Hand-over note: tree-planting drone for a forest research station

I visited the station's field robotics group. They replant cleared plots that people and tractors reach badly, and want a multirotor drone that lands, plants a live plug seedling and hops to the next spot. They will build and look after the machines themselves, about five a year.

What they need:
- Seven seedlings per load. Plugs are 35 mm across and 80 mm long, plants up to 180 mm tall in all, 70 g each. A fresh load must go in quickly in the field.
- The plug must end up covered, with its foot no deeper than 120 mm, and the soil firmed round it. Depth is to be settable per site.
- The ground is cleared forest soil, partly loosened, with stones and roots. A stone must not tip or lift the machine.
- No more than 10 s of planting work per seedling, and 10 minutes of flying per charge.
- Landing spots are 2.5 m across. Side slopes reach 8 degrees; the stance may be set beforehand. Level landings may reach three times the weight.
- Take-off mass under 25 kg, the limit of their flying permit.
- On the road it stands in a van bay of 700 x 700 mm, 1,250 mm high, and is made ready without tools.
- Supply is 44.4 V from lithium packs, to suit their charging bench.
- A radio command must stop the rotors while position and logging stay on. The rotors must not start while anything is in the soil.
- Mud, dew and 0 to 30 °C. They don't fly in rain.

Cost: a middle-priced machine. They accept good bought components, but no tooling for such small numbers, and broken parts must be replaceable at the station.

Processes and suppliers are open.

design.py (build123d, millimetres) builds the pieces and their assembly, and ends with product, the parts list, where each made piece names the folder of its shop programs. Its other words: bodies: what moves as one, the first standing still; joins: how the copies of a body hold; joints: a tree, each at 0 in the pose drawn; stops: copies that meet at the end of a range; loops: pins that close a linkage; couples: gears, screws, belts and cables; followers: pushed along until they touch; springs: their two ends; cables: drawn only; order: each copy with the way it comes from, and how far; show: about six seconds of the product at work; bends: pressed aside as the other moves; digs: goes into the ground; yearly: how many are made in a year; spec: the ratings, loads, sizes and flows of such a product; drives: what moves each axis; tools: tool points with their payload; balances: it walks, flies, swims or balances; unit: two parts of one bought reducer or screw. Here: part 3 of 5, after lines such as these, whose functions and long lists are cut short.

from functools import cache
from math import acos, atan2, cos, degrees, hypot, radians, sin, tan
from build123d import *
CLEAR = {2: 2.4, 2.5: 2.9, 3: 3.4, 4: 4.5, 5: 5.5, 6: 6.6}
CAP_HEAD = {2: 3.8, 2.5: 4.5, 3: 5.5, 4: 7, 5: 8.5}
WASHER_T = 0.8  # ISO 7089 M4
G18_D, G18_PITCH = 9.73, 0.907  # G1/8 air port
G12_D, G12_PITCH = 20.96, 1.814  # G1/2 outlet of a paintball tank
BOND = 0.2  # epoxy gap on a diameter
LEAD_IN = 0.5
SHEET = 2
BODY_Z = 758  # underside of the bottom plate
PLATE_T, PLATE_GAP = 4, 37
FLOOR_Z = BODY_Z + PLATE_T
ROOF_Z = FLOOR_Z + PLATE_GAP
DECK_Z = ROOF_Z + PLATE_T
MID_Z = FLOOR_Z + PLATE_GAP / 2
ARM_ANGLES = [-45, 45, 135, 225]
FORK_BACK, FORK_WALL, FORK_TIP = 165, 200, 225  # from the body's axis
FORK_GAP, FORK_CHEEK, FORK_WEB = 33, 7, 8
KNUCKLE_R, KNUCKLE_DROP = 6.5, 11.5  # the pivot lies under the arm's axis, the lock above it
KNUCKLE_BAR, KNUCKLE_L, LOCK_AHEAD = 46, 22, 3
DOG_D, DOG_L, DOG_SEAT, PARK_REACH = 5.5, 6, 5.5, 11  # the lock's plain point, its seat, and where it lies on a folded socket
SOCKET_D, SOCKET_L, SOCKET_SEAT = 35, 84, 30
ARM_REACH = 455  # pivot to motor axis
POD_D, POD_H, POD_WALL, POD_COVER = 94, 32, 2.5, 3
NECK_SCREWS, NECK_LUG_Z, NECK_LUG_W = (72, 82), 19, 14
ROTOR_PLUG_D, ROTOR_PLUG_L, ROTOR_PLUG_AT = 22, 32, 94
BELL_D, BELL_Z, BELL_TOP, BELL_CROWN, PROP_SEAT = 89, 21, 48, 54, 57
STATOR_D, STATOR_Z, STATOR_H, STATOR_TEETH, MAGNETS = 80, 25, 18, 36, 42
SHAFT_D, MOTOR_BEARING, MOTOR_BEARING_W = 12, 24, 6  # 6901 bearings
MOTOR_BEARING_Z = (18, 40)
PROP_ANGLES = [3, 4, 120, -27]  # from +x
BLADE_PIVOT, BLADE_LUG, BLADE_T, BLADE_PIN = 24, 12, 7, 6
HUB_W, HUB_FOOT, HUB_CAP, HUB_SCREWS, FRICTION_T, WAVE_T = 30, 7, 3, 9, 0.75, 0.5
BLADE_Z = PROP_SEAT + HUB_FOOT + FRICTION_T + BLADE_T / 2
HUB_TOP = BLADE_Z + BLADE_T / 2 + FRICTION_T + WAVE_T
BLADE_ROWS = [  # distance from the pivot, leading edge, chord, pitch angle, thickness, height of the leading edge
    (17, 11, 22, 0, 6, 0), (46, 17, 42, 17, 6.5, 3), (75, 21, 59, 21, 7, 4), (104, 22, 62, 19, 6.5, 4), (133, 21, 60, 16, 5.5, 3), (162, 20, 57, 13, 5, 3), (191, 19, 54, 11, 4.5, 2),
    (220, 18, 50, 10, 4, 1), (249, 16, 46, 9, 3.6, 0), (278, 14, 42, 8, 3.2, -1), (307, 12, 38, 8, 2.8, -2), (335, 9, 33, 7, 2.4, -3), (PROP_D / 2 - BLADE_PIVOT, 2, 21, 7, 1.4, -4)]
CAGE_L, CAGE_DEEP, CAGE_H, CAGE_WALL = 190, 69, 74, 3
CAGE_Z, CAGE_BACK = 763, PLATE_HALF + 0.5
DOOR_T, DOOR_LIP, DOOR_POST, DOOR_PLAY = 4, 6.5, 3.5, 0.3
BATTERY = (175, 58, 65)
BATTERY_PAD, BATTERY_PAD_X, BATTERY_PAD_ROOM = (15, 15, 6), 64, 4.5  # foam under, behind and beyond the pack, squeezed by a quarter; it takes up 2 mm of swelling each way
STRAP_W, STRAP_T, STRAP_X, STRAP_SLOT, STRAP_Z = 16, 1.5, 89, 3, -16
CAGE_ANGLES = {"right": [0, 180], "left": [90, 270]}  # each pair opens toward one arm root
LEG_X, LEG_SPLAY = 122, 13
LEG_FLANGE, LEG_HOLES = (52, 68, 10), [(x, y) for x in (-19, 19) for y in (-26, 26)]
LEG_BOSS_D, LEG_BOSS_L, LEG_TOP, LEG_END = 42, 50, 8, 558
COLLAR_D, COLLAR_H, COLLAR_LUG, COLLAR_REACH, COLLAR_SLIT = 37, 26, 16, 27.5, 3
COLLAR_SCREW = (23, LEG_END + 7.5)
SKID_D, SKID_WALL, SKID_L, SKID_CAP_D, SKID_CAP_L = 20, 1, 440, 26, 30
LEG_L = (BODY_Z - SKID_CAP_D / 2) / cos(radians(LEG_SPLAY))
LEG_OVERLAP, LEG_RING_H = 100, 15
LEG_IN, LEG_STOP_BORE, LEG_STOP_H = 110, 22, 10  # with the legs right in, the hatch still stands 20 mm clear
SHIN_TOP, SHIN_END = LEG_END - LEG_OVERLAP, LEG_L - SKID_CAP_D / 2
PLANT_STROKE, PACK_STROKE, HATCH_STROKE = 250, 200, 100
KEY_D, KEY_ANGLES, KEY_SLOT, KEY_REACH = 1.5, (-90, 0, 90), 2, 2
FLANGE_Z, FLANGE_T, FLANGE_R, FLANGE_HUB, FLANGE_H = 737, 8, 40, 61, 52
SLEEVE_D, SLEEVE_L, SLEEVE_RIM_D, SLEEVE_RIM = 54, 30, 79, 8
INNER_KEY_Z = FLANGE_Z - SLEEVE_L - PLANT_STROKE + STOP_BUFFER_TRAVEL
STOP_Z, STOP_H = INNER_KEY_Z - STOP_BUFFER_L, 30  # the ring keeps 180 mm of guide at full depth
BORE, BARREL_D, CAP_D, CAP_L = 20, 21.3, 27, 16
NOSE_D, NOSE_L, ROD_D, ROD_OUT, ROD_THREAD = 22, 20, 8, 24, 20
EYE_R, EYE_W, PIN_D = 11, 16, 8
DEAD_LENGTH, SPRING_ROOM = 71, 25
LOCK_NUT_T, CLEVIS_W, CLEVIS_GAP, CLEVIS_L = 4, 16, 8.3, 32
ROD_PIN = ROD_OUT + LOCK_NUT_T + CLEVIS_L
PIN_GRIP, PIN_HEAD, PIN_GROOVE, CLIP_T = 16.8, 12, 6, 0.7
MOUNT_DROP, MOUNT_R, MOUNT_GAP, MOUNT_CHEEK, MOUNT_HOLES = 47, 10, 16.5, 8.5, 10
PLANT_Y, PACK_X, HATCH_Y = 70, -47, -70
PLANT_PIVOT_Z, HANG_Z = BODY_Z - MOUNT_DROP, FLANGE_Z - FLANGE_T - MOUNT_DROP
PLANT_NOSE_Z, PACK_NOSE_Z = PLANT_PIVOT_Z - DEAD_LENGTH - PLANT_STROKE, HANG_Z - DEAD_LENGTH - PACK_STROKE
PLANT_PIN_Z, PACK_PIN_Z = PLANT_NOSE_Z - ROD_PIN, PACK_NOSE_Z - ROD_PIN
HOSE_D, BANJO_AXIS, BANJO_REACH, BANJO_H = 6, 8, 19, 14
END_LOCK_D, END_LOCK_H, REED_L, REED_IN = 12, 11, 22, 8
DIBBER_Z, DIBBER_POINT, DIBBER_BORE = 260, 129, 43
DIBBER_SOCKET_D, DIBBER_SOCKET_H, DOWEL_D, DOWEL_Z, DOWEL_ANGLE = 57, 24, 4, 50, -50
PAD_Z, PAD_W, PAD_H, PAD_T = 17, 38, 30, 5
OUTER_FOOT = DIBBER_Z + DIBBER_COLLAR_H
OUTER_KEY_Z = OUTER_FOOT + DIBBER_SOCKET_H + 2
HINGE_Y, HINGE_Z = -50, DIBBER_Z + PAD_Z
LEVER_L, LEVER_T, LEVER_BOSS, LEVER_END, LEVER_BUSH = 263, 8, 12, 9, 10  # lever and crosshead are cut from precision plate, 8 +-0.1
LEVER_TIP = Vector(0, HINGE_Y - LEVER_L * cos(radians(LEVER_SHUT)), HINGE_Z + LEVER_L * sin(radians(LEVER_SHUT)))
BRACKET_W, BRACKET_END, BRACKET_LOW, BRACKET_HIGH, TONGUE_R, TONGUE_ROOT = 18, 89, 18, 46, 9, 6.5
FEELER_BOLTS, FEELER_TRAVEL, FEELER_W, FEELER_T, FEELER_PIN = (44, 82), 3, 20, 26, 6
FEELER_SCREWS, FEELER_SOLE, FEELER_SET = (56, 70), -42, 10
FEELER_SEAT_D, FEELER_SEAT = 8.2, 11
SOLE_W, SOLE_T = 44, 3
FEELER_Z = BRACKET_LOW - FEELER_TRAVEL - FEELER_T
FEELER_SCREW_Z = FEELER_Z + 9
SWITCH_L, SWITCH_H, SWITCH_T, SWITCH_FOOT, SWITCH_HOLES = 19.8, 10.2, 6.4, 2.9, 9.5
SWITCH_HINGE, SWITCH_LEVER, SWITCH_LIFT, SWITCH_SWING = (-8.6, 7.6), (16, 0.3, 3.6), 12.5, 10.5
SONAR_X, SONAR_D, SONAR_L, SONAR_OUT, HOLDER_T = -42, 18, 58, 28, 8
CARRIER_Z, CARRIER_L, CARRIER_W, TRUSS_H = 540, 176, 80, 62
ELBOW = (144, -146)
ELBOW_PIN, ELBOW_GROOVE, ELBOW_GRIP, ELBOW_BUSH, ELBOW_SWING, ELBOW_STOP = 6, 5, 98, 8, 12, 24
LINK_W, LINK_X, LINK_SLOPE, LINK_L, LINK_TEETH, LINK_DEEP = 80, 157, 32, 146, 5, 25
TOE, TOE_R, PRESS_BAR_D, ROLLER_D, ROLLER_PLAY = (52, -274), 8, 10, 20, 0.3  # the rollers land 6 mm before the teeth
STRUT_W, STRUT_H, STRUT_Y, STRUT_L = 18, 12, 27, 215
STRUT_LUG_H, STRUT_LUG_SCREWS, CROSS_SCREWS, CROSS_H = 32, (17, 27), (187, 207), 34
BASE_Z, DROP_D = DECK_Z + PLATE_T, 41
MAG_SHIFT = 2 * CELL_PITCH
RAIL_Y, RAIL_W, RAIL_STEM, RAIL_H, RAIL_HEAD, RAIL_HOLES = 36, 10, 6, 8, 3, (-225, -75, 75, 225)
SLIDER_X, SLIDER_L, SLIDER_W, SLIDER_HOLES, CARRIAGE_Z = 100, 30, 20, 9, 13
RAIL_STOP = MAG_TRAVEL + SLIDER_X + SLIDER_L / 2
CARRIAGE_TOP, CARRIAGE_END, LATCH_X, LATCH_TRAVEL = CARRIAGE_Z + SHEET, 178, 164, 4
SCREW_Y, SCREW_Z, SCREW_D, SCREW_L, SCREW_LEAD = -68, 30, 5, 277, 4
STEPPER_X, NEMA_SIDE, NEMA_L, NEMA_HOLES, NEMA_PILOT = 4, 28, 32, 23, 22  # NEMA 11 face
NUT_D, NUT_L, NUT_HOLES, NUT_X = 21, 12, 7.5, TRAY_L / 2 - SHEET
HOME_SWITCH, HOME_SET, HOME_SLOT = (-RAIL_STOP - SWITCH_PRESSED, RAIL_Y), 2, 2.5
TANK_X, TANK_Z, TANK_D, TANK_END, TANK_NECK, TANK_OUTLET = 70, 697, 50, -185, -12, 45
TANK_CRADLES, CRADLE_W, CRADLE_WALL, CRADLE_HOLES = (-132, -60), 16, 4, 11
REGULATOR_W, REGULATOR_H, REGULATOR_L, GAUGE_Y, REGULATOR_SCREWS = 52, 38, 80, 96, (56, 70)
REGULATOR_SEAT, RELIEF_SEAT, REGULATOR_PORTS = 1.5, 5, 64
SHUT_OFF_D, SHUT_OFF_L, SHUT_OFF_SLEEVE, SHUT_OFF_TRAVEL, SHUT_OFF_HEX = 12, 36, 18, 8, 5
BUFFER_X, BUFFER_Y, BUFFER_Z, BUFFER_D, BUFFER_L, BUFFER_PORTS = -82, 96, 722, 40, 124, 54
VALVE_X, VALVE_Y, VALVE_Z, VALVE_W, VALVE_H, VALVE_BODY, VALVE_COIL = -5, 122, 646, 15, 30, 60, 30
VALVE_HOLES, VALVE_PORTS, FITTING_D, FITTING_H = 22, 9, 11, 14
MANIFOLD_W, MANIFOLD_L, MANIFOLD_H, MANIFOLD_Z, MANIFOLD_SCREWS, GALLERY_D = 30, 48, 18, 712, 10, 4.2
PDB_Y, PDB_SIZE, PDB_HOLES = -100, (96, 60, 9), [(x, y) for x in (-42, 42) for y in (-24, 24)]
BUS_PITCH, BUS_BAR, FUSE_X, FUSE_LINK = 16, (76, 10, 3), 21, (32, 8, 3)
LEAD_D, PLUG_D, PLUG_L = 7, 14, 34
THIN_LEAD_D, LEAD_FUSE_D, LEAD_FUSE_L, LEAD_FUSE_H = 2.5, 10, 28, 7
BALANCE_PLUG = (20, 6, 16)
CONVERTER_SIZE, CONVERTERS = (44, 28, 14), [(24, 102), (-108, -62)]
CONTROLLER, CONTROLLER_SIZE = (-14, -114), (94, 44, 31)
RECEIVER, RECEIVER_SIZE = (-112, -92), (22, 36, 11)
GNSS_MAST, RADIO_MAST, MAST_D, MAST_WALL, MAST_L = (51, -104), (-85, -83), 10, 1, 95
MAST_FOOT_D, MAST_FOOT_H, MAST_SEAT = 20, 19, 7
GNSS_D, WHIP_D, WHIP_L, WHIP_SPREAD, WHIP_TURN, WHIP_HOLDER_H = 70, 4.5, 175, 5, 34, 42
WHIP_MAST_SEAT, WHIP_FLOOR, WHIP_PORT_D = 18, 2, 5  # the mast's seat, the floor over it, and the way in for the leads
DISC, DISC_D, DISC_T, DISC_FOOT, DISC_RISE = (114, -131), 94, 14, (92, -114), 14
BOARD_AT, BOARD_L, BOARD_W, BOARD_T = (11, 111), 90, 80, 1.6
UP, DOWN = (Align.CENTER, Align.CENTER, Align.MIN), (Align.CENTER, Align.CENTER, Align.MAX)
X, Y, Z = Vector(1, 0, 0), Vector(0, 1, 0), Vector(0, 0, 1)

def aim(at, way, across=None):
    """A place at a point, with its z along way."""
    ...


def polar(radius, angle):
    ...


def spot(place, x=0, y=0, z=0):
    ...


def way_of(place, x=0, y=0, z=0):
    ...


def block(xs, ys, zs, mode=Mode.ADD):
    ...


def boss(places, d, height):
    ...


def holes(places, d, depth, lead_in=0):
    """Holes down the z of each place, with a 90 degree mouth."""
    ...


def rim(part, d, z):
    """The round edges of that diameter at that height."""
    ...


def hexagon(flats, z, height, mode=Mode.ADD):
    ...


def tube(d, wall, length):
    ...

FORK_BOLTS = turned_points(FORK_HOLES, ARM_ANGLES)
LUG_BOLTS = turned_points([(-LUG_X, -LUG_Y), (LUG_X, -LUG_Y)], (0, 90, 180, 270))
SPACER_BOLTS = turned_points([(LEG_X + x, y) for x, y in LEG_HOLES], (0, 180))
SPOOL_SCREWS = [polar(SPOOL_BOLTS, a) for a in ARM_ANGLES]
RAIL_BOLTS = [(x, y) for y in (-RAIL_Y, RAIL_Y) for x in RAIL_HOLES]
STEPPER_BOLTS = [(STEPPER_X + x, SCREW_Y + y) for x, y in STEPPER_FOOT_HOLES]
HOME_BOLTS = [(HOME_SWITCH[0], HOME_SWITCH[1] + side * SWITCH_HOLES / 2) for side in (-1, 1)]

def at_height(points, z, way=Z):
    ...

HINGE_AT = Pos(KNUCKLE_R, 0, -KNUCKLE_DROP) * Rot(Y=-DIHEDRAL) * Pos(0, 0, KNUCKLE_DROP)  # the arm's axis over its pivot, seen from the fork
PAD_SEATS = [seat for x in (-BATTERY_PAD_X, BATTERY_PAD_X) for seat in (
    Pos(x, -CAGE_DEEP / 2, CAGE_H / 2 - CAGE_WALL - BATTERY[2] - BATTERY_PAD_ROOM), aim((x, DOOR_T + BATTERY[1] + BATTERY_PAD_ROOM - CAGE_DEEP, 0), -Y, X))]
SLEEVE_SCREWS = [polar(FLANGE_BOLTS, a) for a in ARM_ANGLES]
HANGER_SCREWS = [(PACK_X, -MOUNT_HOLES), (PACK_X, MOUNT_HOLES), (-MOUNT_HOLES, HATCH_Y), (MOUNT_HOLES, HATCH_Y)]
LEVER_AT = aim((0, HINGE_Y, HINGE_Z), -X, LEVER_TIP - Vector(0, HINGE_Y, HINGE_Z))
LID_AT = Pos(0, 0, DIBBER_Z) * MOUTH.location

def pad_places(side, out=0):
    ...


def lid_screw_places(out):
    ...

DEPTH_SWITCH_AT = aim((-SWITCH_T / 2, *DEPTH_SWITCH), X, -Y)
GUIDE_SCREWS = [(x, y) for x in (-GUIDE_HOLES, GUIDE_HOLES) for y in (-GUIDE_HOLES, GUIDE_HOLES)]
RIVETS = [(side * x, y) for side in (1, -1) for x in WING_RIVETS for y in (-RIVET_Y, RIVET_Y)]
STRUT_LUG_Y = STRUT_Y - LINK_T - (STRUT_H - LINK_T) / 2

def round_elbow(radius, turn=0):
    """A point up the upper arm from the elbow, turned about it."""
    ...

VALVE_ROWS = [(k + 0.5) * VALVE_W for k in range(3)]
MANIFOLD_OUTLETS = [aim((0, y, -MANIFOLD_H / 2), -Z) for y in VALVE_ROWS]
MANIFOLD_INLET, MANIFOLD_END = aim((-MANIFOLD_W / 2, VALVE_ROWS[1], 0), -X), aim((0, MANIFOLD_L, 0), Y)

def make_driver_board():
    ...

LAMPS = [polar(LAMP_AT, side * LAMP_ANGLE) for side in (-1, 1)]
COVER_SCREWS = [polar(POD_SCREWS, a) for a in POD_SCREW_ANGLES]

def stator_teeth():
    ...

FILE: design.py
def make_motor_windings():
    with BuildPart() as coils:
        boss([(0, 0, STATOR_Z - 3)], STATOR_D - 4, STATOR_H + 6)
        holes([(0, 0, BELL_TOP)], 53, BELL_TOP)
        chamfer(coils.edges().filter_by(GeomType.CIRCLE), 1.5)
        extrude(stator_teeth(), STATOR_H, mode=Mode.SUBTRACT)
    return coils.part


def make_motor_bearing():
    return tube(MOTOR_BEARING, (MOTOR_BEARING - SHAFT_D) / 2, MOTOR_BEARING_W)


def make_motor_bell():
    r, low, inside = BELL_D / 2, MOTOR_BEARING_Z[0] - 0.1, MOTOR_BEARING_Z[1] + MOTOR_BEARING_W + 0.1
    shaft = SHAFT_D / 2 - 0.02
    with BuildPart() as bell:
        with BuildSketch(Plane.XZ):
            Polygon((0, low - 2), (shaft + 1.5, low - 2), (shaft + 1.5, low), (shaft, low), (shaft, inside), (shaft + 2, inside), (shaft + 2, inside + 0.5), (16, inside + 0.5), (16, BELL_CROWN - 3), (r - 9, BELL_CROWN - 3), (r - 2, BELL_TOP - 1),
                    (r - 2, BELL_Z), (r, BELL_Z), (r, BELL_TOP - 4), (r - 1, BELL_TOP - 4), (r - 1, BELL_TOP - 1.5), (r, BELL_TOP - 1.5), (r, BELL_TOP), (r - 2, BELL_TOP + 2), (r - 9, BELL_CROWN), (18, BELL_CROWN), (18, PROP_SEAT), (0, PROP_SEAT), align=None)
        revolve(axis=Axis.Z)
        with Locations((0, 0, STATOR_Z)), PolarLocations(STATOR_D / 2 + 1.7, MAGNETS):
            Box(2.6, 4.8, STATOR_H, align=UP)
        with BuildSketch(Plane.XY.offset(BELL_CROWN)):  # cooling windows
            with PolarLocations(28, 6):
                SlotOverall(20, 11, rotation=90)
        extrude(amount=-3, mode=Mode.SUBTRACT)
        holes([(0, side * HUB_SCREWS, PROP_SEAT) for side in (-1, 1)], 4, 9.5)
    return bell.part


def hub_outline():
    with BuildSketch() as outline:
        SlotCenterToCenter(2 * BLADE_PIVOT, 2 * BLADE_LUG)
        RectangleRounded(2 * (BLADE_PIVOT - BLADE_LUG) - 0.1, HUB_W, 1)
    return outline.sketch


def make_propeller_hub():
    with BuildPart() as hub:
        extrude(Pos(0, 0, PROP_SEAT) * hub_outline(), HUB_FOOT)
        with BuildSketch(Plane.XY.offset(PROP_SEAT)):  # the block stops a folded blade
            RectangleRounded(2 * (BLADE_PIVOT - BLADE_LUG) - 0.1, HUB_W, 1)
        extrude(amount=HUB_TOP - PROP_SEAT)
        holes([(0, side * HUB_SCREWS, HUB_TOP) for side in (-1, 1)], CLEAR[4], HUB_TOP)
        holes([(side * BLADE_PIVOT, 0, HUB_TOP) for side in (-1, 1)], 5, HUB_TOP)
    return hub.part


def make_propeller_cap():
    with BuildPart() as cap:
        extrude(Pos(0, 0, HUB_TOP) * hub_outline(), HUB_CAP)
        holes([(0, side * HUB_SCREWS, HUB_TOP + HUB_CAP) for side in (-1, 1)], CLEAR[4], HUB_CAP)
        holes([(side * BLADE_PIVOT, 0, HUB_TOP + HUB_CAP) for side in (-1, 1)], BLADE_PIN + 0.05, HUB_CAP)
    return cap.part


def make_friction_washer():
    return tube(2 * BLADE_LUG - 2, BLADE_LUG - 1.1 - BLADE_PIN / 2, FRICTION_T)


def aerofoil(x, lead, chord, pitch, thick, rise):
    """A cambered section across the blade, nose toward +y."""
    camber, shape = 0.035 * chord * bool(pitch), [(0.03, 0.5), (0.12, 0.85), (0.3, 1), (0.55, 0.82), (0.8, 0.48), (0.96, 0.24)]
    frame = Pos(x, lead, rise) * Rot(X=pitch)
    upper, lower = [[spot(frame, 0, -c * chord, 4 * camber * c * (1 - c) + side * t * thick / 2) for c, t in shape] for side in (1, -1)]
    tail = spot(frame, 0, -chord)
    return Face(Wire([Edge.make_spline([tail, *upper[::-1], spot(frame), *lower, tail], parameters=list(range(15)))]))


@cache
def make_anticlockwise_blade():  # along x from its pivot
    with BuildPart() as blade:
        loft([aerofoil(*row) for row in BLADE_ROWS])
        with BuildSketch():
            Circle(BLADE_LUG)
            Rectangle(BLADE_ROWS[0][0] + 2, 2 * BLADE_LUG, align=(Align.MIN, Align.CENTER))
            Circle(BLADE_PIN / 2 + 0.025, mode=Mode.SUBTRACT)
        extrude(amount=BLADE_T / 2, both=True)
    return blade.part


def make_clockwise_blade():
    with BuildPart() as blade:
        add(mirror(make_anticlockwise_blade(), Plane.XZ, mode=Mode.PRIVATE))
    return blade.part


# ======== Pneumatic units

def cylinder_ports(length):
    """Front and rear port of a cylinder whose pivot lies length behind the nose's shoulder."""
    return -CAP_L / 2, EYE_R + CAP_L / 2 - length


@cache
def cylinder_body(length, end_lock=False):  # the rod points to +z, the ports to +y, the pivot runs along x
    end = EYE_R - length
    with BuildPart() as body:
        boss([(0, 0, -CAP_L), (0, 0, end)], CAP_D, CAP_L)
        chamfer(body.edges().filter_by(GeomType.CIRCLE), LEAD_IN)
        boss([(0, 0, end)], BARREL_D, -end)
        Cylinder(NOSE_D / 2, NOSE_L, align=UP)
        if end_lock:  # a sprung bolt catches the piston when it is in, and air at the rear port withdraws it
            boss([aim((0, 0, end + CAP_L / 2), X)], END_LOCK_D, CAP_D / 2 + END_LOCK_H)
        with BuildSketch(Plane.YZ):
            with Locations((0, -length)):
                Circle(EYE_R)
                Rectangle(2 * EYE_R, EYE_R, align=(Align.CENTER, Align.MIN))
                Circle(PIN_D / 2 + 0.01, mode=Mode.SUBTRACT)
        extrude(amount=EYE_W / 2, both=True)
        holes([(0, 0, -CAP_L)], BORE, -end - 2 * CAP_L)
        holes([(0, 0, NOSE_L)], ROD_D + 0.2, NOSE_L + CAP_L)
        holes([aim((0, CAP_D / 2, z), Y) for z in cylinder_ports(length)], G18_D, 6)
        holes([aim((0, CAP_D / 2, z), Y) for z in cylinder_ports(length)], 4, CAP_D / 2)
        holes([(0, 7, -CAP_L / 2), aim((0, 7, end + CAP_L / 2), -Z)], 3, CAP_L)
    return body.part


@cache
def cylinder_rod(length, stroke):  # drawn in
    low = EYE_R - length + CAP_L
    with BuildPart() as rod:
        boss([(0, 0, low)], BORE - 0.2, -CAP_L - stroke - low)
        boss([(0, 0, low)], ROD_D, ROD_OUT + ROD_THREAD - low)
        chamfer(rim(rod, ROD_D, ROD_OUT + ROD_THREAD), 0.7)
    return rod.part


def make_rod_clevis():  # ISO 8140; its pin runs along x
    with BuildPart() as fork:
        block((-CLEVIS_W / 2, CLEVIS_W / 2), (-CLEVIS_W / 2, CLEVIS_W / 2), (12, CLEVIS_L + 10))
        chamfer(fork.edges().filter_by(Axis.X).group_by(Axis.Z)[-1], 4)
        Cylinder(7, 12, align=UP)
        block((-CLEVIS_GAP / 2, CLEVIS_GAP / 2), (-CLEVIS_W, CLEVIS_W), (CLEVIS_L / 2, 2 * CLEVIS_L), Mode.SUBTRACT)
        holes([(0, 0, CLEVIS_L / 2)], ROD_D, CLEVIS_L)
        holes([aim((CLEVIS_W / 2, 0, CLEVIS_L), X)], PIN_D + 0.02, CLEVIS_W)
    return fork.part


@cache
def banjo(high, knob=0, plain=False):  # G1/8 to 6 mm hose, which leaves toward +x; a setting screw is sunk, or stands out as a knob
    with BuildPart() as fitting:
        Cylinder(G18_D / 2, 5, align=DOWN)
        Cylinder(6.5, high, align=UP)
        hexagon(11, high, 2)
        if knob:
            boss([(0, 0, high)], 4, knob)
            boss([(0, 0, high + knob - 4)], 9, 4)
        elif not plain:
            holes([(0, 0, high + 2)], 5, 1.5)
        boss([aim((0, 0, BANJO_AXIS), X)], FITTING_D, BANJO_REACH)
        holes([(0, 0, BANJO_AXIS + 2)], 4, BANJO_AXIS + 7)
        holes([aim((BANJO_REACH, 0, BANJO_AXIS), X)], HOSE_D + 0.2, BANJO_REACH - 6)
        holes([aim((BANJO_REACH, 0, BANJO_AXIS), X)], 3.6, BANJO_REACH)
    return fitting.part


def make_reed_switch():  # lies along a barrel at +y, with its lead at z = 0
    eye = tie_eye(BARREL_D, THIN_LEAD_D)
    with BuildPart() as switch:
        with BuildSketch():
            with Locations((0, eye)):
                Circle(THIN_LEAD_D / 2 + 1.5)
            Rectangle(5, eye, align=(Align.CENTER, Align.MIN))
            Circle(BARREL_D / 2, mode=Mode.SUBTRACT)
        extrude(amount=REED_L)
    return switch.part


def make_breather():
    with BuildPart() as plug:
        Cylinder(G18_D / 2, 5, align=DOWN)
        hexagon(12, 0, 3.5)
        holes([(0, 0, 3.5)], 4, 8.5)
    return plug.part


def push_in(places):
    boss(places, FITTING_D, FITTING_H)
    holes([place * Pos(0, 0, FITTING_H) for place in places], HOSE_D + 0.2, FITTING_H - 3)


def make_hose_fitting():  # M5 to 6 mm hose
    with BuildPart() as fitting:
        Cylinder(2.5, 4, align=DOWN)
        push_in([Location()])
        holes([(0, 0, FITTING_H)], 2.6, FITTING_H + 4)
    return fitting.part


def make_relief_valve():
    with BuildPart() as valve:
        Cylinder(G18_D / 2, 6, align=DOWN)
        hexagon(14, 0, 6)
        Cylinder(6.5, 24, align=UP)
        holes([aim((0, 0, -6), -Z)], RELIEF_SEAT, 10)
        holes([aim((6.5, 0, 11), X)], RELIEF_SEAT, 13)
    return valve.part


def make_shut_off_valve():  # G1/8 to 6 mm hose
    with BuildPart() as valve:
        Cylinder(G18_D / 2, 6, align=DOWN)
        hexagon(14, 0, SHUT_OFF_HEX)
        Cylinder(SHUT_OFF_D / 2, SHUT_OFF_L, align=UP)
        hexagon(14, SHUT_OFF_HEX + SHUT_OFF_SLEEVE + SHUT_OFF_TRAVEL, SHUT_OFF_HEX)
        push_in([Pos(0, 0, SHUT_OFF_L)])
        holes([(0, 0, SHUT_OFF_L + FITTING_H)], 4, SHUT_OFF_L + FITTING_H + 6)
    return valve.part


def make_shut_off_sleeve():  # drawn open; pulled down, it shuts off the tank and vents all behind it
    with BuildPart() as sleeve:
        boss([(0, 0, SHUT_OFF_HEX)], SHUT_OFF_D + 9, SHUT_OFF_SLEEVE)
        chamfer(sleeve.edges().filter_by(GeomType.CIRCLE), 1)
        holes([(0, 0, SHUT_OFF_L)], SHUT_OFF_D + 0.04, SHUT_OFF_L)
    return sleeve.part


def make_gallery_plug():
    with BuildPart() as plug:
        Cylinder(2.5, 4, align=DOWN)
        hexagon(8, 0, 3.5)
    return plug.part


def make_air_tank():  # along z, with its first regulator, burst disc and gauge at the neck
    body, long = TANK_NECK - TANK_END, TANK_OUTLET - TANK_END
    with BuildPart() as tank:
        Cylinder(TANK_D / 2, body, align=UP)
        fillet(tank.edges().filter_by(GeomType.CIRCLE), 17)
        boss([(0, 0, -3)], 12, 4)
        boss([(0, 0, body - 4)], 28, long - body + 4)
        boss([(0, 0, long)], G12_D, 10)
        boss([aim((0, 0, body + 24), X)], 21, TANK_D / 2 - 3)
        boss([aim((0, 0, body + 24), -X)], 9, 21)
        with BuildPart(mode=Mode.SUBTRACT) as room:
            boss([(0, 0, 3)], TANK_D - 6, body - 6)
            fillet(room.edges().filter_by(GeomType.CIRCLE), 14)
        holes([(0, 0, long + 10)], 4, long - body + 16)
    return tank.part


REGULATOR_OUTLET, REGULATOR_RELIEF = aim((0, REGULATOR_PORTS, -REGULATOR_H / 2), -Z), aim((-REGULATOR_W / 2, REGULATOR_PORTS, 0), -X)


def make_regulator():  # G1/2 tank socket at y = 0, G1/8 gauge port at +x
    face = REGULATOR_W / 2
    with BuildPart() as regulator:
        block((-face, face), (0, REGULATOR_L), (-REGULATOR_H / 2, REGULATOR_H / 2))
        chamfer(regulator.edges().filter_by(Axis.Y).group_by(Axis.X)[0], 8)
        boss([aim((0, REGULATOR_L, 0), Y)], 22, 27)
        holes([aim((0, 0, 0), -Y)], G12_D, 12)
        holes([aim((0, 0, 0), -Y)], REGULATOR_SEAT, 22)
        holes([aim((0, 20, 0), -Y)], 8, REGULATOR_PORTS - 14)
        holes([REGULATOR_OUTLET, REGULATOR_RELIEF], G18_D, 7)
        holes([REGULATOR_OUTLET], 6, REGULATOR_H / 2)
        holes([REGULATOR_RELIEF], 6, face)
        holes([aim((face, GAUGE_Y - TANK_OUTLET, 0), X)], G18_D, 9)
        holes([aim((face, GAUGE_Y - TANK_OUTLET, 0), X)], 3, face)
        holes([aim((face, y - TANK_OUTLET, z), X) for y, z in zip(REGULATOR_SCREWS, (14, -14))], 4, 10)
    return regulator.part


def make_gauge():
    with BuildPart() as gauge:
        Cylinder(G18_D / 2, 8, align=DOWN)
        hexagon(12, 0, 4)
        boss([(0, 0, 4)], 40, 18)
        holes([(0, 0, 22)], 35, 2)
        boss([(0, 0, 20)], 5, 1.5)
    return gauge.part


BUFFER_FITTINGS = [aim((0, side * BUFFER_PORTS, 1 - BUFFER_D / 2), -Z) for side in (-1, 1)]


def make_buffer():
    with BuildPart() as buffer:
        Cylinder(BUFFER_D / 2, BUFFER_L, rotation=(90, 0, 0))
        chamfer(buffer.edges().filter_by(GeomType.CIRCLE), 1.5)
        Cylinder(BUFFER_D / 2 - 1.5, BUFFER_L - 32, rotation=(90, 0, 0), mode=Mode.SUBTRACT)
        Cylinder(3, 2 * BUFFER_PORTS + 6, rotation=(90, 0, 0), mode=Mode.SUBTRACT)
        holes([place * Pos(0, 0, 2) for place in BUFFER_FITTINGS], FITTING_D + 1, 2)
        holes(BUFFER_FITTINGS, 5, 6)
        holes(BUFFER_FITTINGS, GALLERY_D, BUFFER_D / 2 - 1)
    return buffer.part


@cache
def solenoid_valve(coils):  # supply and silencers above, outlets below, all but the silencers with push-in fittings
    sides = (-1, 1)[:coils]
    outlets = [aim((side * VALVE_PORTS, 0, -VALVE_H / 2), -Z) for side in sides]
    with BuildPart() as valve:
        Box(VALVE_BODY, VALVE_W, VALVE_H)
        for side in sides:
            block((side * VALVE_BODY / 2, side * (VALVE_BODY / 2 + VALVE_COIL)), (0.5 - VALVE_W / 2, VALVE_W / 2 - 0.5), (2 - VALVE_H / 2, VALVE_H / 2 - 2))
        boss([(side * 13, 0, VALVE_H / 2) for side in sides], 8, 10)
        push_in([Pos(0, 0, VALVE_H / 2), *outlets])
        holes([aim((side * VALVE_HOLES, VALVE_W / 2, 0), Y) for side in (-1, 1)], CLEAR[3], VALVE_W)
    return valve.part


def tie_eye(barrel, lead):
    return (barrel + lead) / 2 + 3


def cable_tie(barrel, lead):  # round a barrel along z and a lead or hose at +y
    eye, lean = tie_eye(barrel, lead), degrees(acos(((barrel - lead) / 2 - 1.5) / tie_eye(barrel, lead)))

    def loop(grow):
        big, small = barrel / 2 + grow, lead / 2 + 1.5 + grow
        with BuildSketch() as outline:
            Circle(big)
            with Locations((0, eye)):
                Circle(small)
            Polygon(polar(big, 90 - lean), Vector(polar(small, 90 - lean)) + Y * eye, Vector(polar(small, 90 + lean)) + Y * eye, polar(big, 90 + lean), align=None)
        return outline.sketch
    with BuildPart() as tie:
        extrude(loop(1.2), 3.6)
        extrude(loop(0), 3.6, mode=Mode.SUBTRACT)
    return tie.part


# ======== Magazine units, switches and sensor

def rail_section(play):
    with BuildSketch(Plane.YZ) as section:
        Rectangle(RAIL_STEM + 4 * play, RAIL_H, align=(Align.CENTER, Align.MIN))
        with Locations((0, RAIL_H - RAIL_HEAD / 2)):
            Rectangle(RAIL_W + 2 * play, RAIL_HEAD + 2 * play)
    return section.sketch


STOP_SCREW_X = RAIL_STOP + CAP_HEAD[3] / 2


def make_rail():
    with BuildPart() as rail:
        extrude(Pos(4 - RAIL_STOP) * rail_section(0), 2 * RAIL_STOP + 4, dir=X)
        holes([(x, 0, RAIL_H) for x in (*RAIL_HOLES, STOP_SCREW_X)], 3, RAIL_H)
    return rail.part


def make_slider():
    with BuildPart() as slider:
        block((-SLIDER_L / 2, SLIDER_L / 2), (-SLIDER_W / 2, SLIDER_W / 2), (1.5, CARRIAGE_Z))
        extrude(rail_section(0.05), SLIDER_L, both=True, mode=Mode.SUBTRACT)
        holes([(side * SLIDER_HOLES, 0, CARRIAGE_Z) for side in (-1, 1)], 3, CARRIAGE_Z - RAIL_H)
    return slider.part


NEMA_TAPS = [(x * NEMA_HOLES / 2, y * NEMA_HOLES / 2) for x in (-1, 1) for y in (-1, 1)]


def make_stepper():
    with BuildPart() as motor:
        Box(NEMA_SIDE, NEMA_SIDE, NEMA_L, align=DOWN)
        chamfer(motor.edges().filter_by(Axis.Z), 1.5)
        Cylinder(NEMA_PILOT / 2, 2, align=UP)
        holes([(0, 0, 2)], SCREW_D + 0.1, NEMA_L - 1)
        holes([(0, 0, -7)], 15.4, 18.2)
        holes(at_height(NEMA_TAPS, 0), 2.5, 3)
    return motor.part


def make_lead_screw():  # one with the stepper's rotor
    with BuildPart() as screw:
        boss([(0, 0, 4 - NEMA_L)], SCREW_D, SCREW_L + NEMA_L - 4)
        boss([(0, 0, -25.1)], 15, 18)
        chamfer(rim(screw, SCREW_D, SCREW_L), LEAD_IN)
    return screw.part


def make_lead_nut():
    with BuildPart() as nut:
        Cylinder(NUT_D / 2, NUT_L, align=DOWN)
        holes([(0, 0, 0)], SCREW_D, NUT_L)
        holes([(side * NUT_HOLES, 0, 0) for side in (-1, 1)], 2.5, 8)
    return nut.part


def make_latch_body():  # index plunger M8 x 1
    with BuildPart() as body:
        Cylinder(4, 6.5, align=DOWN)
        hexagon(10, 0, 5)
        holes([(0, 0, 5)], 4.06, 11.5)
        holes([(0, 0, 3)], 6.2, LATCH_TRAVEL + 2)
    return body.part


def make_latch_pin():
    with BuildPart() as pin:
        boss([(0, 0, -6.5 - LATCH_TRAVEL)], 4, 13 + LATCH_TRAVEL)
        boss([(0, 0, -1 - LATCH_TRAVEL + 2)], 6, 2)
        with Locations((0, 0, 5.3)):
            Cone(4.5, 8, 9, align=UP)
        boss([(0, 0, 14.3)], 16, 3)
        chamfer(rim(pin, 4, -6.5 - LATCH_TRAVEL) + rim(pin, 16, 17.3), LEAD_IN)
    return pin.part


SWITCH_PIVOT = Pos(*SWITCH_HINGE, SWITCH_T / 2)


def make_switch():  # lies on z = 0 with its lever toward +y
    top = SWITCH_H - SWITCH_FOOT
    with BuildPart() as case:
        block((-SWITCH_L / 2, SWITCH_L / 2), (-SWITCH_FOOT, top), (0, SWITCH_T))
        with Locations(*[(x, -SWITCH_FOOT, SWITCH_T / 2) for x in (-8, 0.8, 8)]):
            Box(0.5, 4, 3.2, align=(Align.CENTER, Align.MAX, Align.CENTER))
        holes([(side * SWITCH_HOLES / 2, 0, SWITCH_T) for side in (-1, 1)], 2.35, SWITCH_T)
        with Locations(SWITCH_PIVOT):
            Cylinder(0.65, SWITCH_LEVER[2] + 0.2, mode=Mode.SUBTRACT)
    return case.part


def make_switch_lever():
    with BuildPart() as lever:
        with Locations(SWITCH_PIVOT * Rot(Z=SWITCH_LIFT)):
            Cylinder(0.6, SWITCH_LEVER[2])
            Box(*SWITCH_LEVER, align=(Align.MIN, Align.CENTER, Align.CENTER))
    return lever.part


def make_sonar():  # M18 x 1 barrel with an M12 plug; it looks along -z
    with BuildPart() as sensor:
        boss([(0, 0, -SONAR_OUT)], SONAR_D, SONAR_L)
        boss([(0, 0, SONAR_L - SONAR_OUT)], 12, 12)
        holes([aim((0, 0, -SONAR_OUT), -Z)], 14, 0.6)
    return sensor.part


# ======== Electrical units

def make_battery():
    with BuildPart() as pack:
        Box(*BATTERY, align=UP)
        fillet(pack.edges(), 3)
    return pack.part


def make_battery_pad():
    with BuildPart() as pad:
        Box(*BATTERY_PAD, align=UP)
    return pad.part


def make_battery_strap():  # passes through the slots of cage and door and round the post; it holds pack and door
    long = CAGE_L / 2 - STRAP_X
    with BuildPart() as strap:
        with BuildSketch():
            RectangleRounded(long + 2 * STRAP_T, CAGE_DEEP + 2 * STRAP_T, STRAP_T)
            Rectangle(long, CAGE_DEEP, mode=Mode.SUBTRACT)
        extrude(amount=STRAP_W / 2, both=True)
    return strap.part


def make_power_board():
    long, wide, high = PDB_SIZE
    with BuildPart() as board:
        boss(at_height(PDB_HOLES, 0), 6, high - 2)
        block((-long / 2, long / 2), (-wide / 2, wide / 2), (high - 2, high))
        with Locations((0, -BUS_PITCH, high)), GridLocations(12, 0, 6, 1):  # cut-off transistors, from the plus bar to the switched bar
            Box(9, BUS_PITCH - BUS_BAR[1], 2.3, align=UP)
        holes(at_height(PDB_HOLES, 0, -Z), 3, 6)
    return board.part


def copper_bar(size):
    with BuildPart() as bar:
        Box(*size, align=UP)
        fillet(bar.edges().filter_by(Axis.Z), 2)
    return bar.part


def make_battery_plug():  # plug and socket as one piece
    with BuildPart() as plug:
        Cylinder(PLUG_D / 2, PLUG_L, align=UP)
        chamfer(plug.edges().filter_by(GeomType.CIRCLE), 2)
        with Locations((0, 0, PLUG_L / 2)):
            Torus(PLUG_D / 2, 0.4, mode=Mode.SUBTRACT)
        holes([(0, 0, PLUG_L)], LEAD_D + 0.2, PLUG_L)
    return plug.part


def make_balance_plug():
    with BuildPart() as plug:
        Box(*BALANCE_PLUG, align=DOWN)
        with Locations((0, 0, -BALANCE_PLUG[2])), GridLocations(2.5, 0, 7, 1):
            Box(1, 1, 5, align=UP, mode=Mode.SUBTRACT)
    return plug.part


def make_lead_fuse():  # its adhesive foot lies at -x
    with BuildPart() as holder:
        Cylinder(LEAD_FUSE_D / 2, LEAD_FUSE_L, align=UP)
        block((-LEAD_FUSE_H, 0), (-4, 4), (0, LEAD_FUSE_L))
        holes([(0, 0, LEAD_FUSE_L)], THIN_LEAD_D + 0.2, LEAD_FUSE_L)
    return holder.part

def make_converter():
    with BuildPart() as case:
        Box(*CONVERTER_SIZE, align=UP)
        with Locations((0, 0, CONVERTER_SIZE[2])), GridLocations(0, 5, 1, 5):
            Box(CONVERTER_SIZE[0], 2.5, 6, mode=Mode.SUBTRACT)
    return case.part


def make_flight_controller():
    long, wide, high = CONTROLLER_SIZE
    with BuildPart() as unit:
        Box(long, wide, 16, align=UP)
        Box(38, 38, high, align=UP)
        chamfer(unit.edges().filter_by(Axis.Z), 2)
        with Locations((0, 0, 16)), GridLocations(66, 13, 2, 3):  # keyed sockets
            Box(14, 5, 8, mode=Mode.SUBTRACT)
    return unit.part


def make_receiver():
    with BuildPart() as unit:
        Box(*RECEIVER_SIZE, align=UP)
        chamfer(unit.edges().filter_by(Axis.Z), 1.5)
    return unit.part


def make_gnss_receiver():
    with BuildPart() as puck:
        with BuildSketch(Plane.XZ):
            Polygon((0, 0), (7, 0), (7, -12), (8, -12), (8, 2), (22, 7), (GNSS_D / 2, 9), (GNSS_D / 2, 17), (GNSS_D / 2 - 8, 22), (0, 23), align=None)
        revolve(axis=Axis.Z)
        boss([(0, 0, -12)], 15, 12)
        holes([aim((0, 0, -12), -Z)], MAST_D + BOND, 12)
    return puck.part


def make_whip():
    with BuildPart() as whip:
        Cylinder(WHIP_D / 2, WHIP_L, align=UP)
    return whip.part


def make_telemetry_radio():  # a disc with its aerial on top, on an offset foot
    x, y = DISC[0] - DISC_FOOT[0], DISC[1] - DISC_FOOT[1]
    with BuildPart() as radio:
        boss([(x, y, DISC_RISE)], DISC_D, DISC_T)
        fillet(rim(radio, DISC_D, DISC_RISE + DISC_T), 8)
        Cylinder(13, DISC_RISE, align=UP)
        boss([(x + 4, y + 4, DISC_RISE + DISC_T)], 5, 24)
    return radio.part


def make_computer():
    with BuildPart() as board:
        add(make_driver_board())
        for y in (-19, 0, 19):
            block((BOARD_L / 2 - 18, BOARD_L / 2 + 1), (y - 7.5, y + 7.5), (BOARD_T, BOARD_T + 14))
        block((-26, 14), (-20, 20), (BOARD_T, 14))
        with Locations((-6, 0, 14)), GridLocations(0, 6, 1, 6):
            Box(40, 3, 14, mode=Mode.SUBTRACT)
    return board.part


# ======== Where every copy stands

def lifted(place, *heights):
    return [place * Pos(0, 0, z) for z in heights]


def on_each(frames, places):
    return [frame * place for frame in frames for place in places]


HALF_TURN = [Rot(Z=0), Rot(Z=180)]
FORKS = [Rot(Z=a) * Pos(FORK_WALL, 0, MID_Z) for a in ARM_ANGLES]
ARMS = [fork * HINGE_AT for fork in FORKS]
MOTORS = [arm * Pos(ARM_REACH, 0, 0) for arm in ARMS]
ROTORS = [motor * Rot(Z=prop - a) for motor, prop, a in zip(MOTORS, PROP_ANGLES, ARM_ANGLES)]
BLADE_SEATS = [turn * Pos(BLADE_PIVOT, 0, 0) for turn in HALF_TURN]
CAGES = {hand: [Rot(Z=a) * Pos(0, -CAGE_BACK, CAGE_Z) for a in angles] for hand, angles in CAGE_ANGLES.items()}
BAYS = [cage * Pos(0, -CAGE_DEEP / 2, 0) * turn for hand, turn in zip(CAGES, HALF_TURN) for cage in CAGES[hand]]  # each with its mouth at +x
DOORS = [cage * turn for hand, turn in zip(CAGES, (Rot(Y=0), Rot(Y=180))) for cage in CAGES[hand]]
HIPS = [turn * Pos(LEG_X, 0, BODY_Z) for turn in HALF_TURN]
LEGS = [hip * Rot(Y=-LEG_SPLAY) * Rot(X=180) for hip in HIPS]
COLLARS = [leg * Pos(0, 0, LEG_END) * Rot(Z=turn) for leg, turn in zip(LEGS, (-90, 90))]  # both lugs toward +y
TEES = on_each(LEGS, [Pos(0, 0, LEG_L) * Rot(X=180)])

DIBBER_AT, CARRIER_AT, MAGAZINE_AT = Pos(0, 0, DIBBER_Z), Pos(0, 0, CARRIER_Z), Pos(0, 0, BASE_Z)
HATCH_PIVOT = Vector(0, HATCH_Y, HANG_Z)
HATCH_WAY = (LEVER_TIP - HATCH_PIVOT).normalized()
PLANT_L, PACK_L, HATCH_L = DEAD_LENGTH + PLANT_STROKE, DEAD_LENGTH + PACK_STROKE, DEAD_LENGTH + SPRING_ROOM + HATCH_STROKE
PLANT_AT, PACK_AT, HATCH_AT = aim((0, PLANT_Y, PLANT_NOSE_Z), -Z, -X), aim((PACK_X, 0, PACK_NOSE_Z), -Z, -Y), aim(HATCH_PIVOT + HATCH_WAY * HATCH_L, HATCH_WAY, X)
RODS = [PLANT_AT, aim(PACK_AT.position, -Z, -X), HATCH_AT * Pos(0, 0, HATCH_STROKE)]
MOUNTS = [Pos(0, PLANT_Y, BODY_Z), Pos(PACK_X, 0, FLANGE_Z - FLANGE_T) * Rot(Z=-90), Pos(0, HATCH_Y, FLANGE_Z - FLANGE_T) * Rot(Z=180)]
PINS = [*on_each(RODS, [aim((CLEVIS_W / 2, 0, ROD_PIN), X, Z)]), aim((PIN_GRIP / 2 - 0.2, HINGE_Y, HINGE_Z), X, Z)]


def port(cylinder, length, rear, hose_way):
    return cylinder * aim((0, CAP_D / 2, cylinder_ports(length)[rear]), Y, hose_way)


PLAIN_BANJO_AT, BANJOS = port(PLANT_AT, PLANT_L, 0, -Z), [port(PACK_AT, PACK_L, 0, -Z), port(PACK_AT, PACK_L, 1, X)]
REDUCER_AT, HATCH_THROTTLE_AT = port(PLANT_AT, PLANT_L, 1, Z), port(HATCH_AT, HATCH_L, 0, -Z)
REEDS = [*[cylinder * Pos(0, 0, EYE_R + CAP_L + REED_IN - length) * Rot(Z=turn) for cylinder, length, turn in ((PLANT_AT, PLANT_L, -45), (PACK_AT, PACK_L, 90))],
         HATCH_AT * Pos(0, 0, -CAP_L - REED_IN - REED_L) * Rot(Z=-90)]
SONAR_AT = Pos(SONAR_X, PLANT_Y, PLANT_NOSE_Z) * Rot(Z=90)
SWITCHES = [DIBBER_AT * DEPTH_SWITCH_AT, MAGAZINE_AT * Pos(*HOME_SWITCH, 0) * Rot(Z=-90)]
SIDES = on_each([CARRIER_AT], HALF_TURN)
ELBOWS = on_each(SIDES, [aim((ELBOW[0], 0, ELBOW[1]), -Y, X)])
ELBOW_PINS = on_each(SIDES, [aim((x, 0, z), -Y, X) for x, z in (ELBOW, round_elbow(ELBOW_STOP))])
BOTH_ENDS = [Rot(X=0), Rot(X=180)]
TOES = on_each(SIDES, [aim((TOE[0], 0, TOE[1]), Y)])
STRUTS = [CARRIER_AT * Pos(PACK_X, 0, 0) * turn * Pos(0, -STRUT_Y, 0) for turn in HALF_TURN]

CARRIAGE_AT = MAGAZINE_AT * Pos(MAG_SHIFT, 0, 0)
RAILS = [MAGAZINE_AT * turn * Pos(0, RAIL_Y, 0) for turn in HALF_TURN]
STEPPER_AT = MAGAZINE_AT * aim((STEPPER_X, SCREW_Y, SCREW_Z), X, Y)
NUT_AT = CARRIAGE_AT * aim((NUT_X, SCREW_Y, SCREW_Z), X, Y)
LATCH_AT = CARRIAGE_AT * Pos(LATCH_X, 0, CARRIAGE_TOP)

REGULATOR_AT, BUFFER_AT, MANIFOLD_AT = Pos(TANK_X, TANK_OUTLET, TANK_Z), Pos(BUFFER_X, BUFFER_Y, BUFFER_Z), Pos(VALVE_X, VALVE_Y, MANIFOLD_Z)
CRADLES = [*[Pos(TANK_X, y, TANK_Z) for y in TANK_CRADLES], BUFFER_AT]
SHUT_OFF_AT = REGULATOR_AT * REGULATOR_OUTLET
CRADLE_EARS = [cradle * aim((-d / 2 - CRADLE_WALL - 4, 0, -6), -Z) for cradle, d in zip(CRADLES, (TANK_D, TANK_D, BUFFER_D))]
VALVES = [Pos(VALVE_X, VALVE_Y + y, VALVE_Z) for y in VALVE_ROWS]
VALVE_SCREWS = [aim((VALVE_X + side * VALVE_HOLES, VALVE_Y + 3 * VALVE_W, VALVE_Z), Y) for side in (-1, 1)]
FITTINGS = on_each([MANIFOLD_AT], [*MANIFOLD_OUTLETS, MANIFOLD_INLET]) + on_each([BUFFER_AT], BUFFER_FITTINGS)
MAST_TOP = DECK_Z + MAST_SEAT + MAST_L
WHIP_HOLDER_AT = Pos(*RADIO_MAST, MAST_TOP - WHIP_MAST_SEAT) * Rot(Z=WHIP_TURN)


def nuts_on(screws, grip):
    return on_each(screws, [aim((0, 0, -grip), -Z)])


def at_pack(k, x, y, z=0):
    """A point or a way at the first pack's corner, as it lies at the k-th."""
    return Vector([(x, y, z), (-x, -y, z), (-y, -x, z), (y, x, z)][k])


RED_PLUGS = [aim(at_pack(k, 148, -186, 746), at_pack(k, -5, 2, 6.5)) for k in range(4)]
BLACK_PLUGS = [aim(at_pack(k, 103, -199, 763), at_pack(k, 4, -1)) for k in range(4)]  # in the open before each cage, where two hands part them
BALANCE_PLUG_AT = aim((107, -213, 718), Z, Y)
LEAD_FUSES = [aim((44, -60, FLOOR_Z + LEAD_FUSE_H), Y, Z), aim((-52, -100, FLOOR_Z + LEAD_FUSE_H), (-4, 3, 0), Z)]
TIES = [*lifted(HATCH_AT, -62, -128), HATCH_AT * Pos(0, 0, -98) * Rot(Z=55), PACK_AT * Pos(0, 0, -202), PLANT_AT * Pos(0, 0, -170) * Rot(Z=-90)]
HUB_TIE = Pos(0, 0, FLANGE_Z - FLANGE_H + 7) * Rot(Z=-30)
HOME_SCREWS = at_height(HOME_BOLTS, BASE_Z + SWITCH_T)

PLACES = {
    "Bottom plate": [Pos(0, 0, BODY_Z)],
    "Top plate": [Pos(0, 0, ROOF_Z)],
    "Spacer": at_height(SPACER_BOLTS, FLOOR_Z),
    "Hinge fork": FORKS,
    "Fork screw": at_height(FORK_BOLTS, BODY_Z, -Z) + at_height(FORK_BOLTS, DECK_Z),
    "Arm pivot": on_each(ARMS, [aim((0, -FORK_GAP / 2, -KNUCKLE_DROP), Y)]),
    "Arm lock": on_each(ARMS, [aim((LOCK_AHEAD, FORK_GAP / 2 - 0.1 - DOG_SEAT, KNUCKLE_DROP), Y)]),
    "Arm socket": on_each(ARMS, [aim((0, 0, 0), X, Z)]),
    "Arm tube": on_each(ARMS, [aim((SOCKET_SEAT, 0, 0), X)]),
    "Port liner": [place for fork, arm in zip(FORKS, ARMS) for place in (fork * aim((-FORK_WEB, 0, 0), X), arm * aim((0.2 - KNUCKLE_R, 0, 0), X))],
    "Arm tie": on_each(ARMS, [aim((SOCKET_L - 2, 0, 0), X, Z)]),
    "Rotor plug": on_each(MOTORS, [aim((-ROTOR_PLUG_AT, 0, 0), X, Y)]),
    **{name: MOTORS for name in ("Pod", "Pod cover", "Speed controller", "Motor stator", "Motor windings")},
    "Lamp": on_each(MOTORS, at_height(LAMPS, -POD_H / 2)),
    "Motor bearing": on_each(MOTORS, lifted(Location(), *MOTOR_BEARING_Z)),
    "Pod screw": on_each(MOTORS, [aim((-x, NECK_LUG_W / 2, NECK_LUG_Z), Y) for x in NECK_SCREWS]),
    "Pod cover screw": on_each(MOTORS, at_height(COVER_SCREWS, -POD_H / 2, -Z)),
    **{name: ROTORS for name in ("Motor bell", "Propeller hub", "Propeller cap")},
    "Hub screw": on_each(ROTORS, at_height([(0, -HUB_SCREWS), (0, HUB_SCREWS)], HUB_TOP + HUB_CAP)),
    "Blade bolt": on_each(on_each(ROTORS, BLADE_SEATS), [Pos(0, 0, PROP_SEAT + HUB_FOOT)]),
    "Wave washer": on_each(on_each(ROTORS, BLADE_SEATS), [Pos(0, 0, HUB_TOP - WAVE_T)]),
    "Friction washer": on_each(on_each(ROTORS, BLADE_SEATS), lifted(Location(), PROP_SEAT + HUB_FOOT, BLADE_Z + BLADE_T / 2)),
    "Anticlockwise blade": on_each(on_each(ROTORS[0::2], BLADE_SEATS), [Pos(0, 0, BLADE_Z)]),
    "Clockwise blade": on_each(on_each(ROTORS[1::2], BLADE_SEATS), [Pos(0, 0, BLADE_Z)]),
    "Right cage": CAGES["right"],
    "Left cage": CAGES["left"],
    "Cage door": DOORS,
    "Cage bolt": at_height(LUG_BOLTS, DECK_Z),
    "Cage nut": at_height(LUG_BOLTS, BODY_Z, -Z),
    "Battery": [Pos(way_of(door, y=DOOR_T + (BATTERY[1] - CAGE_DEEP) / 2)) * bay * Pos(STRAP_X - STRAP_T - BATTERY[0] / 2, 0, CAGE_H / 2 - CAGE_WALL - BATTERY[2]) for bay, door in zip(BAYS, DOORS)],
    "Battery pad": [place for cage, bay in zip(CAGES["right"] + CAGES["left"], BAYS) for place in (*on_each([cage], PAD_SEATS), bay * aim((CAGE_WALL - CAGE_L / 2, 0, 0), X, Y))],
    "Battery strap": on_each(BAYS, [Pos((STRAP_X + CAGE_L / 2) / 2, 0, STRAP_Z)]),
    "Balance plug": [BALANCE_PLUG_AT],

    "Leg socket": HIPS,
    "Leg washer": at_height(SPACER_BOLTS, BODY_Z - LEG_FLANGE[2], -Z),
    "Leg screw": at_height(SPACER_BOLTS, BODY_Z - LEG_FLANGE[2] - WASHER_T, -Z),
    "Upper leg": on_each(LEGS, [Pos(0, 0, LEG_TOP)]),
    "Leg collar": COLLARS,
    "Collar screw": on_each(COLLARS, [aim((COLLAR_SCREW[0], COLLAR_LUG / 2, COLLAR_SCREW[1] - LEG_END), Y)]),
    "Leg stop": on_each(LEGS, [aim((0, 0, SHIN_TOP - LEG_IN), -Z)]),
    "Lower leg": on_each(LEGS, [Pos(0, 0, SHIN_TOP)]),
    "Leg ring": on_each(LEGS, [aim((0, 0, z), -Z) for z in (SHIN_TOP + LEG_RING_H, LEG_END)]),
    "Foot tee": TEES,
    "Skid": on_each(TEES, [aim((0, -SKID_L / 2, 0), Y)]),
    "Skid cap": on_each(TEES, [aim((0, side * SKID_L / 2, 0), side * Y) for side in (-1, 1)]),

    "Central flange": [Pos(0, 0, FLOOR_Z)],
    "Lower flange screw": at_height(SPOOL_SCREWS, BODY_Z, -Z),
    "Upper flange screw": at_height(SPOOL_SCREWS, DECK_Z),
    "Inner tube": [Pos(0, 0, STOP_Z - STOP_H)],
    "Inner key": [Pos(0, 0, INNER_KEY_Z) * Rot(Z=a) for a in KEY_ANGLES],
    **{name: [Pos(0, 0, STOP_Z)] for name in ("Stop ring", "Stop buffer")},
    **{name: [Pos(0, 0, FLANGE_Z)] for name in ("Outer flange", "Slide sleeve")},
    "Sleeve screw": at_height(SLEEVE_SCREWS, FLANGE_Z + SLEEVE_RIM),
    "Outer tube": [Pos(0, 0, OUTER_FOOT)],
    "Outer key": [Pos(0, 0, OUTER_KEY_Z) * Rot(Z=a) for a in KEY_ANGLES],
    "Cylinder mount": MOUNTS,
    "Mount screw": at_height([(-MOUNT_HOLES, PLANT_Y), (MOUNT_HOLES, PLANT_Y)], FLOOR_Z),
    "Hanger screw": at_height(HANGER_SCREWS, FLANGE_Z),
    "Mount pin": on_each(MOUNTS, [aim((-MOUNT_GAP / 2, 0, -MOUNT_DROP), X)]),
    "Planting cylinder": [PLANT_AT],
    "Compactor cylinder": [PACK_AT],
    "Hatch cylinder": [HATCH_AT],
    "Planting rod": RODS[:1],
    "Compactor rod": RODS[1:2],
    "Hatch rod": RODS[2:],
    "Rod nut": on_each(RODS, [Pos(0, 0, ROD_OUT)]),
    "Rod clevis": on_each(RODS, [Pos(0, 0, ROD_OUT + LOCK_NUT_T)]),
    "Clevis pin": PINS,
    "Clevis clip": nuts_on(PINS, PIN_GRIP + 0.025),
    "Banjo fitting": BANJOS[:1],
    "Plain banjo": [PLAIN_BANJO_AT],
    "Pressure reducer": [REDUCER_AT],
    "Compactor reducer": BANJOS[1:],
    "Hatch throttle": [HATCH_THROTTLE_AT],
    "Reed switch": REEDS,
    "Reed tie": on_each(REEDS, [Pos(0, 0, REED_L / 2 - 2)]),
    "Breather": [port(HATCH_AT, HATCH_L, 1, Z)],
    "Hose tie": TIES,
    "Hub tie": [HUB_TIE],
    "Sensor holder": [Pos(0, PLANT_Y, PLANT_NOSE_Z)],
    "Nose nut": [PLANT_AT * Pos(0, 0, HOLDER_T) * Rot(Z=90)],
    "Sonar": [SONAR_AT],
    "Sonar nut": [SONAR_AT, *nuts_on([SONAR_AT], HOLDER_T)],

    **{name: [DIBBER_AT] for name in ("Dibber", "Hatch bracket", "Planting bracket", "Depth plate")},
    "Dowel": [DIBBER_AT * Rot(Z=DOWEL_ANGLE) * aim((DIBBER_SOCKET_D / 2 - 4, 0, DOWEL_Z), X)],
    "Bracket screw": on_each([DIBBER_AT], pad_places(-1, PAD_T) + pad_places(1, PAD_T)),
    "Hatch lever": [LEVER_AT],
    "Lever bush": lifted(LEVER_AT, -LEVER_T / 2),
    "Hatch lid": [LID_AT],
    "Lid screw": lid_screw_places(0),
    "Depth block": lifted(DIBBER_AT, FEELER_Z),
    "Depth bolt": on_each([DIBBER_AT], at_height([(0, y) for y in FEELER_BOLTS], BRACKET_LOW + FEELER_SEAT, -Z)),
    "Feeler spring": [DIBBER_AT * Pos(0, y, BRACKET_LOW - FEELER_TRAVEL) for y in FEELER_BOLTS],
    "Setting screw": on_each([DIBBER_AT], [aim((-FEELER_W / 2 - SOLE_T, y, FEELER_SCREW_Z), -X) for y in FEELER_SCREWS]),
    **{name: SWITCHES for name in ("Switch", "Switch lever")},
    "Depth switch screw": on_each(SWITCHES[:1], [Pos(side * SWITCH_HOLES / 2, 0, SWITCH_T) for side in (-1, 1)]),

    "Carrier": [CARRIER_AT],
    "Compactor sleeve": lifted(CARRIER_AT, SHEET),
    "Carrier screw": at_height(GUIDE_SCREWS, CARRIER_Z, -Z),
    **{name: SIDES for name in ("Upper arm", "Lower link")},
    "Rivet": at_height(RIVETS, CARRIER_Z + SHEET),
    "Elbow pin": ELBOW_PINS,
    "Elbow clip": on_each(on_each(ELBOW_PINS, BOTH_ENDS), [Pos(0, 0, ELBOW_GRIP / 2 + 0.025) * Rot(Z=180)]),
    "Elbow bush": on_each(on_each(ELBOWS, BOTH_ENDS), [Pos(0, 0, LINK_W / 2)]),
    **{name: ELBOWS for name in ("Spring arbor", "Elbow spring")},
    **{name: TOES for name in ("Press bar", "Press roller")},
    "Press bar screw": on_each(on_each(TOES, BOTH_ENDS), [Pos(0, 0, LINK_W / 2)]),
    "Strut": STRUTS,
    "Strut lug": on_each(STRUTS, [Pos(0, STRUT_Y - STRUT_LUG_Y, 0)]),
    "Lug screw": on_each(STRUTS, [Pos(0, STRUT_Y - STRUT_LUG_Y, SHEET)]),
    "Strut screw": [strut * aim((0, 0, -z), -Y) for rows in (STRUT_LUG_SCREWS, CROSS_SCREWS) for strut in STRUTS for z in rows],
    "Crosshead": [aim((PACK_X, 0, PACK_PIN_Z), X, Y)],

    "Magazine base": [Pos(0, 0, DECK_Z)],
    "Base screw": at_height(SPACER_BOLTS, BASE_Z),
    "Rail": RAILS,
    "Rail screw": at_height(RAIL_BOLTS + STEPPER_BOLTS, DECK_Z, -Z),
    "Stop screw": on_each(RAILS, [Pos(STOP_SCREW_X, 0, RAIL_H)]),
    "Home switch screw": HOME_SCREWS,
    "Home switch nut": nuts_on(HOME_SCREWS, SWITCH_T + PLATE_T),
    "Motor flange": [MAGAZINE_AT * Pos(STEPPER_X, SCREW_Y, 0)],
    **{name: [STEPPER_AT] for name in ("Stepper", "Lead screw")},
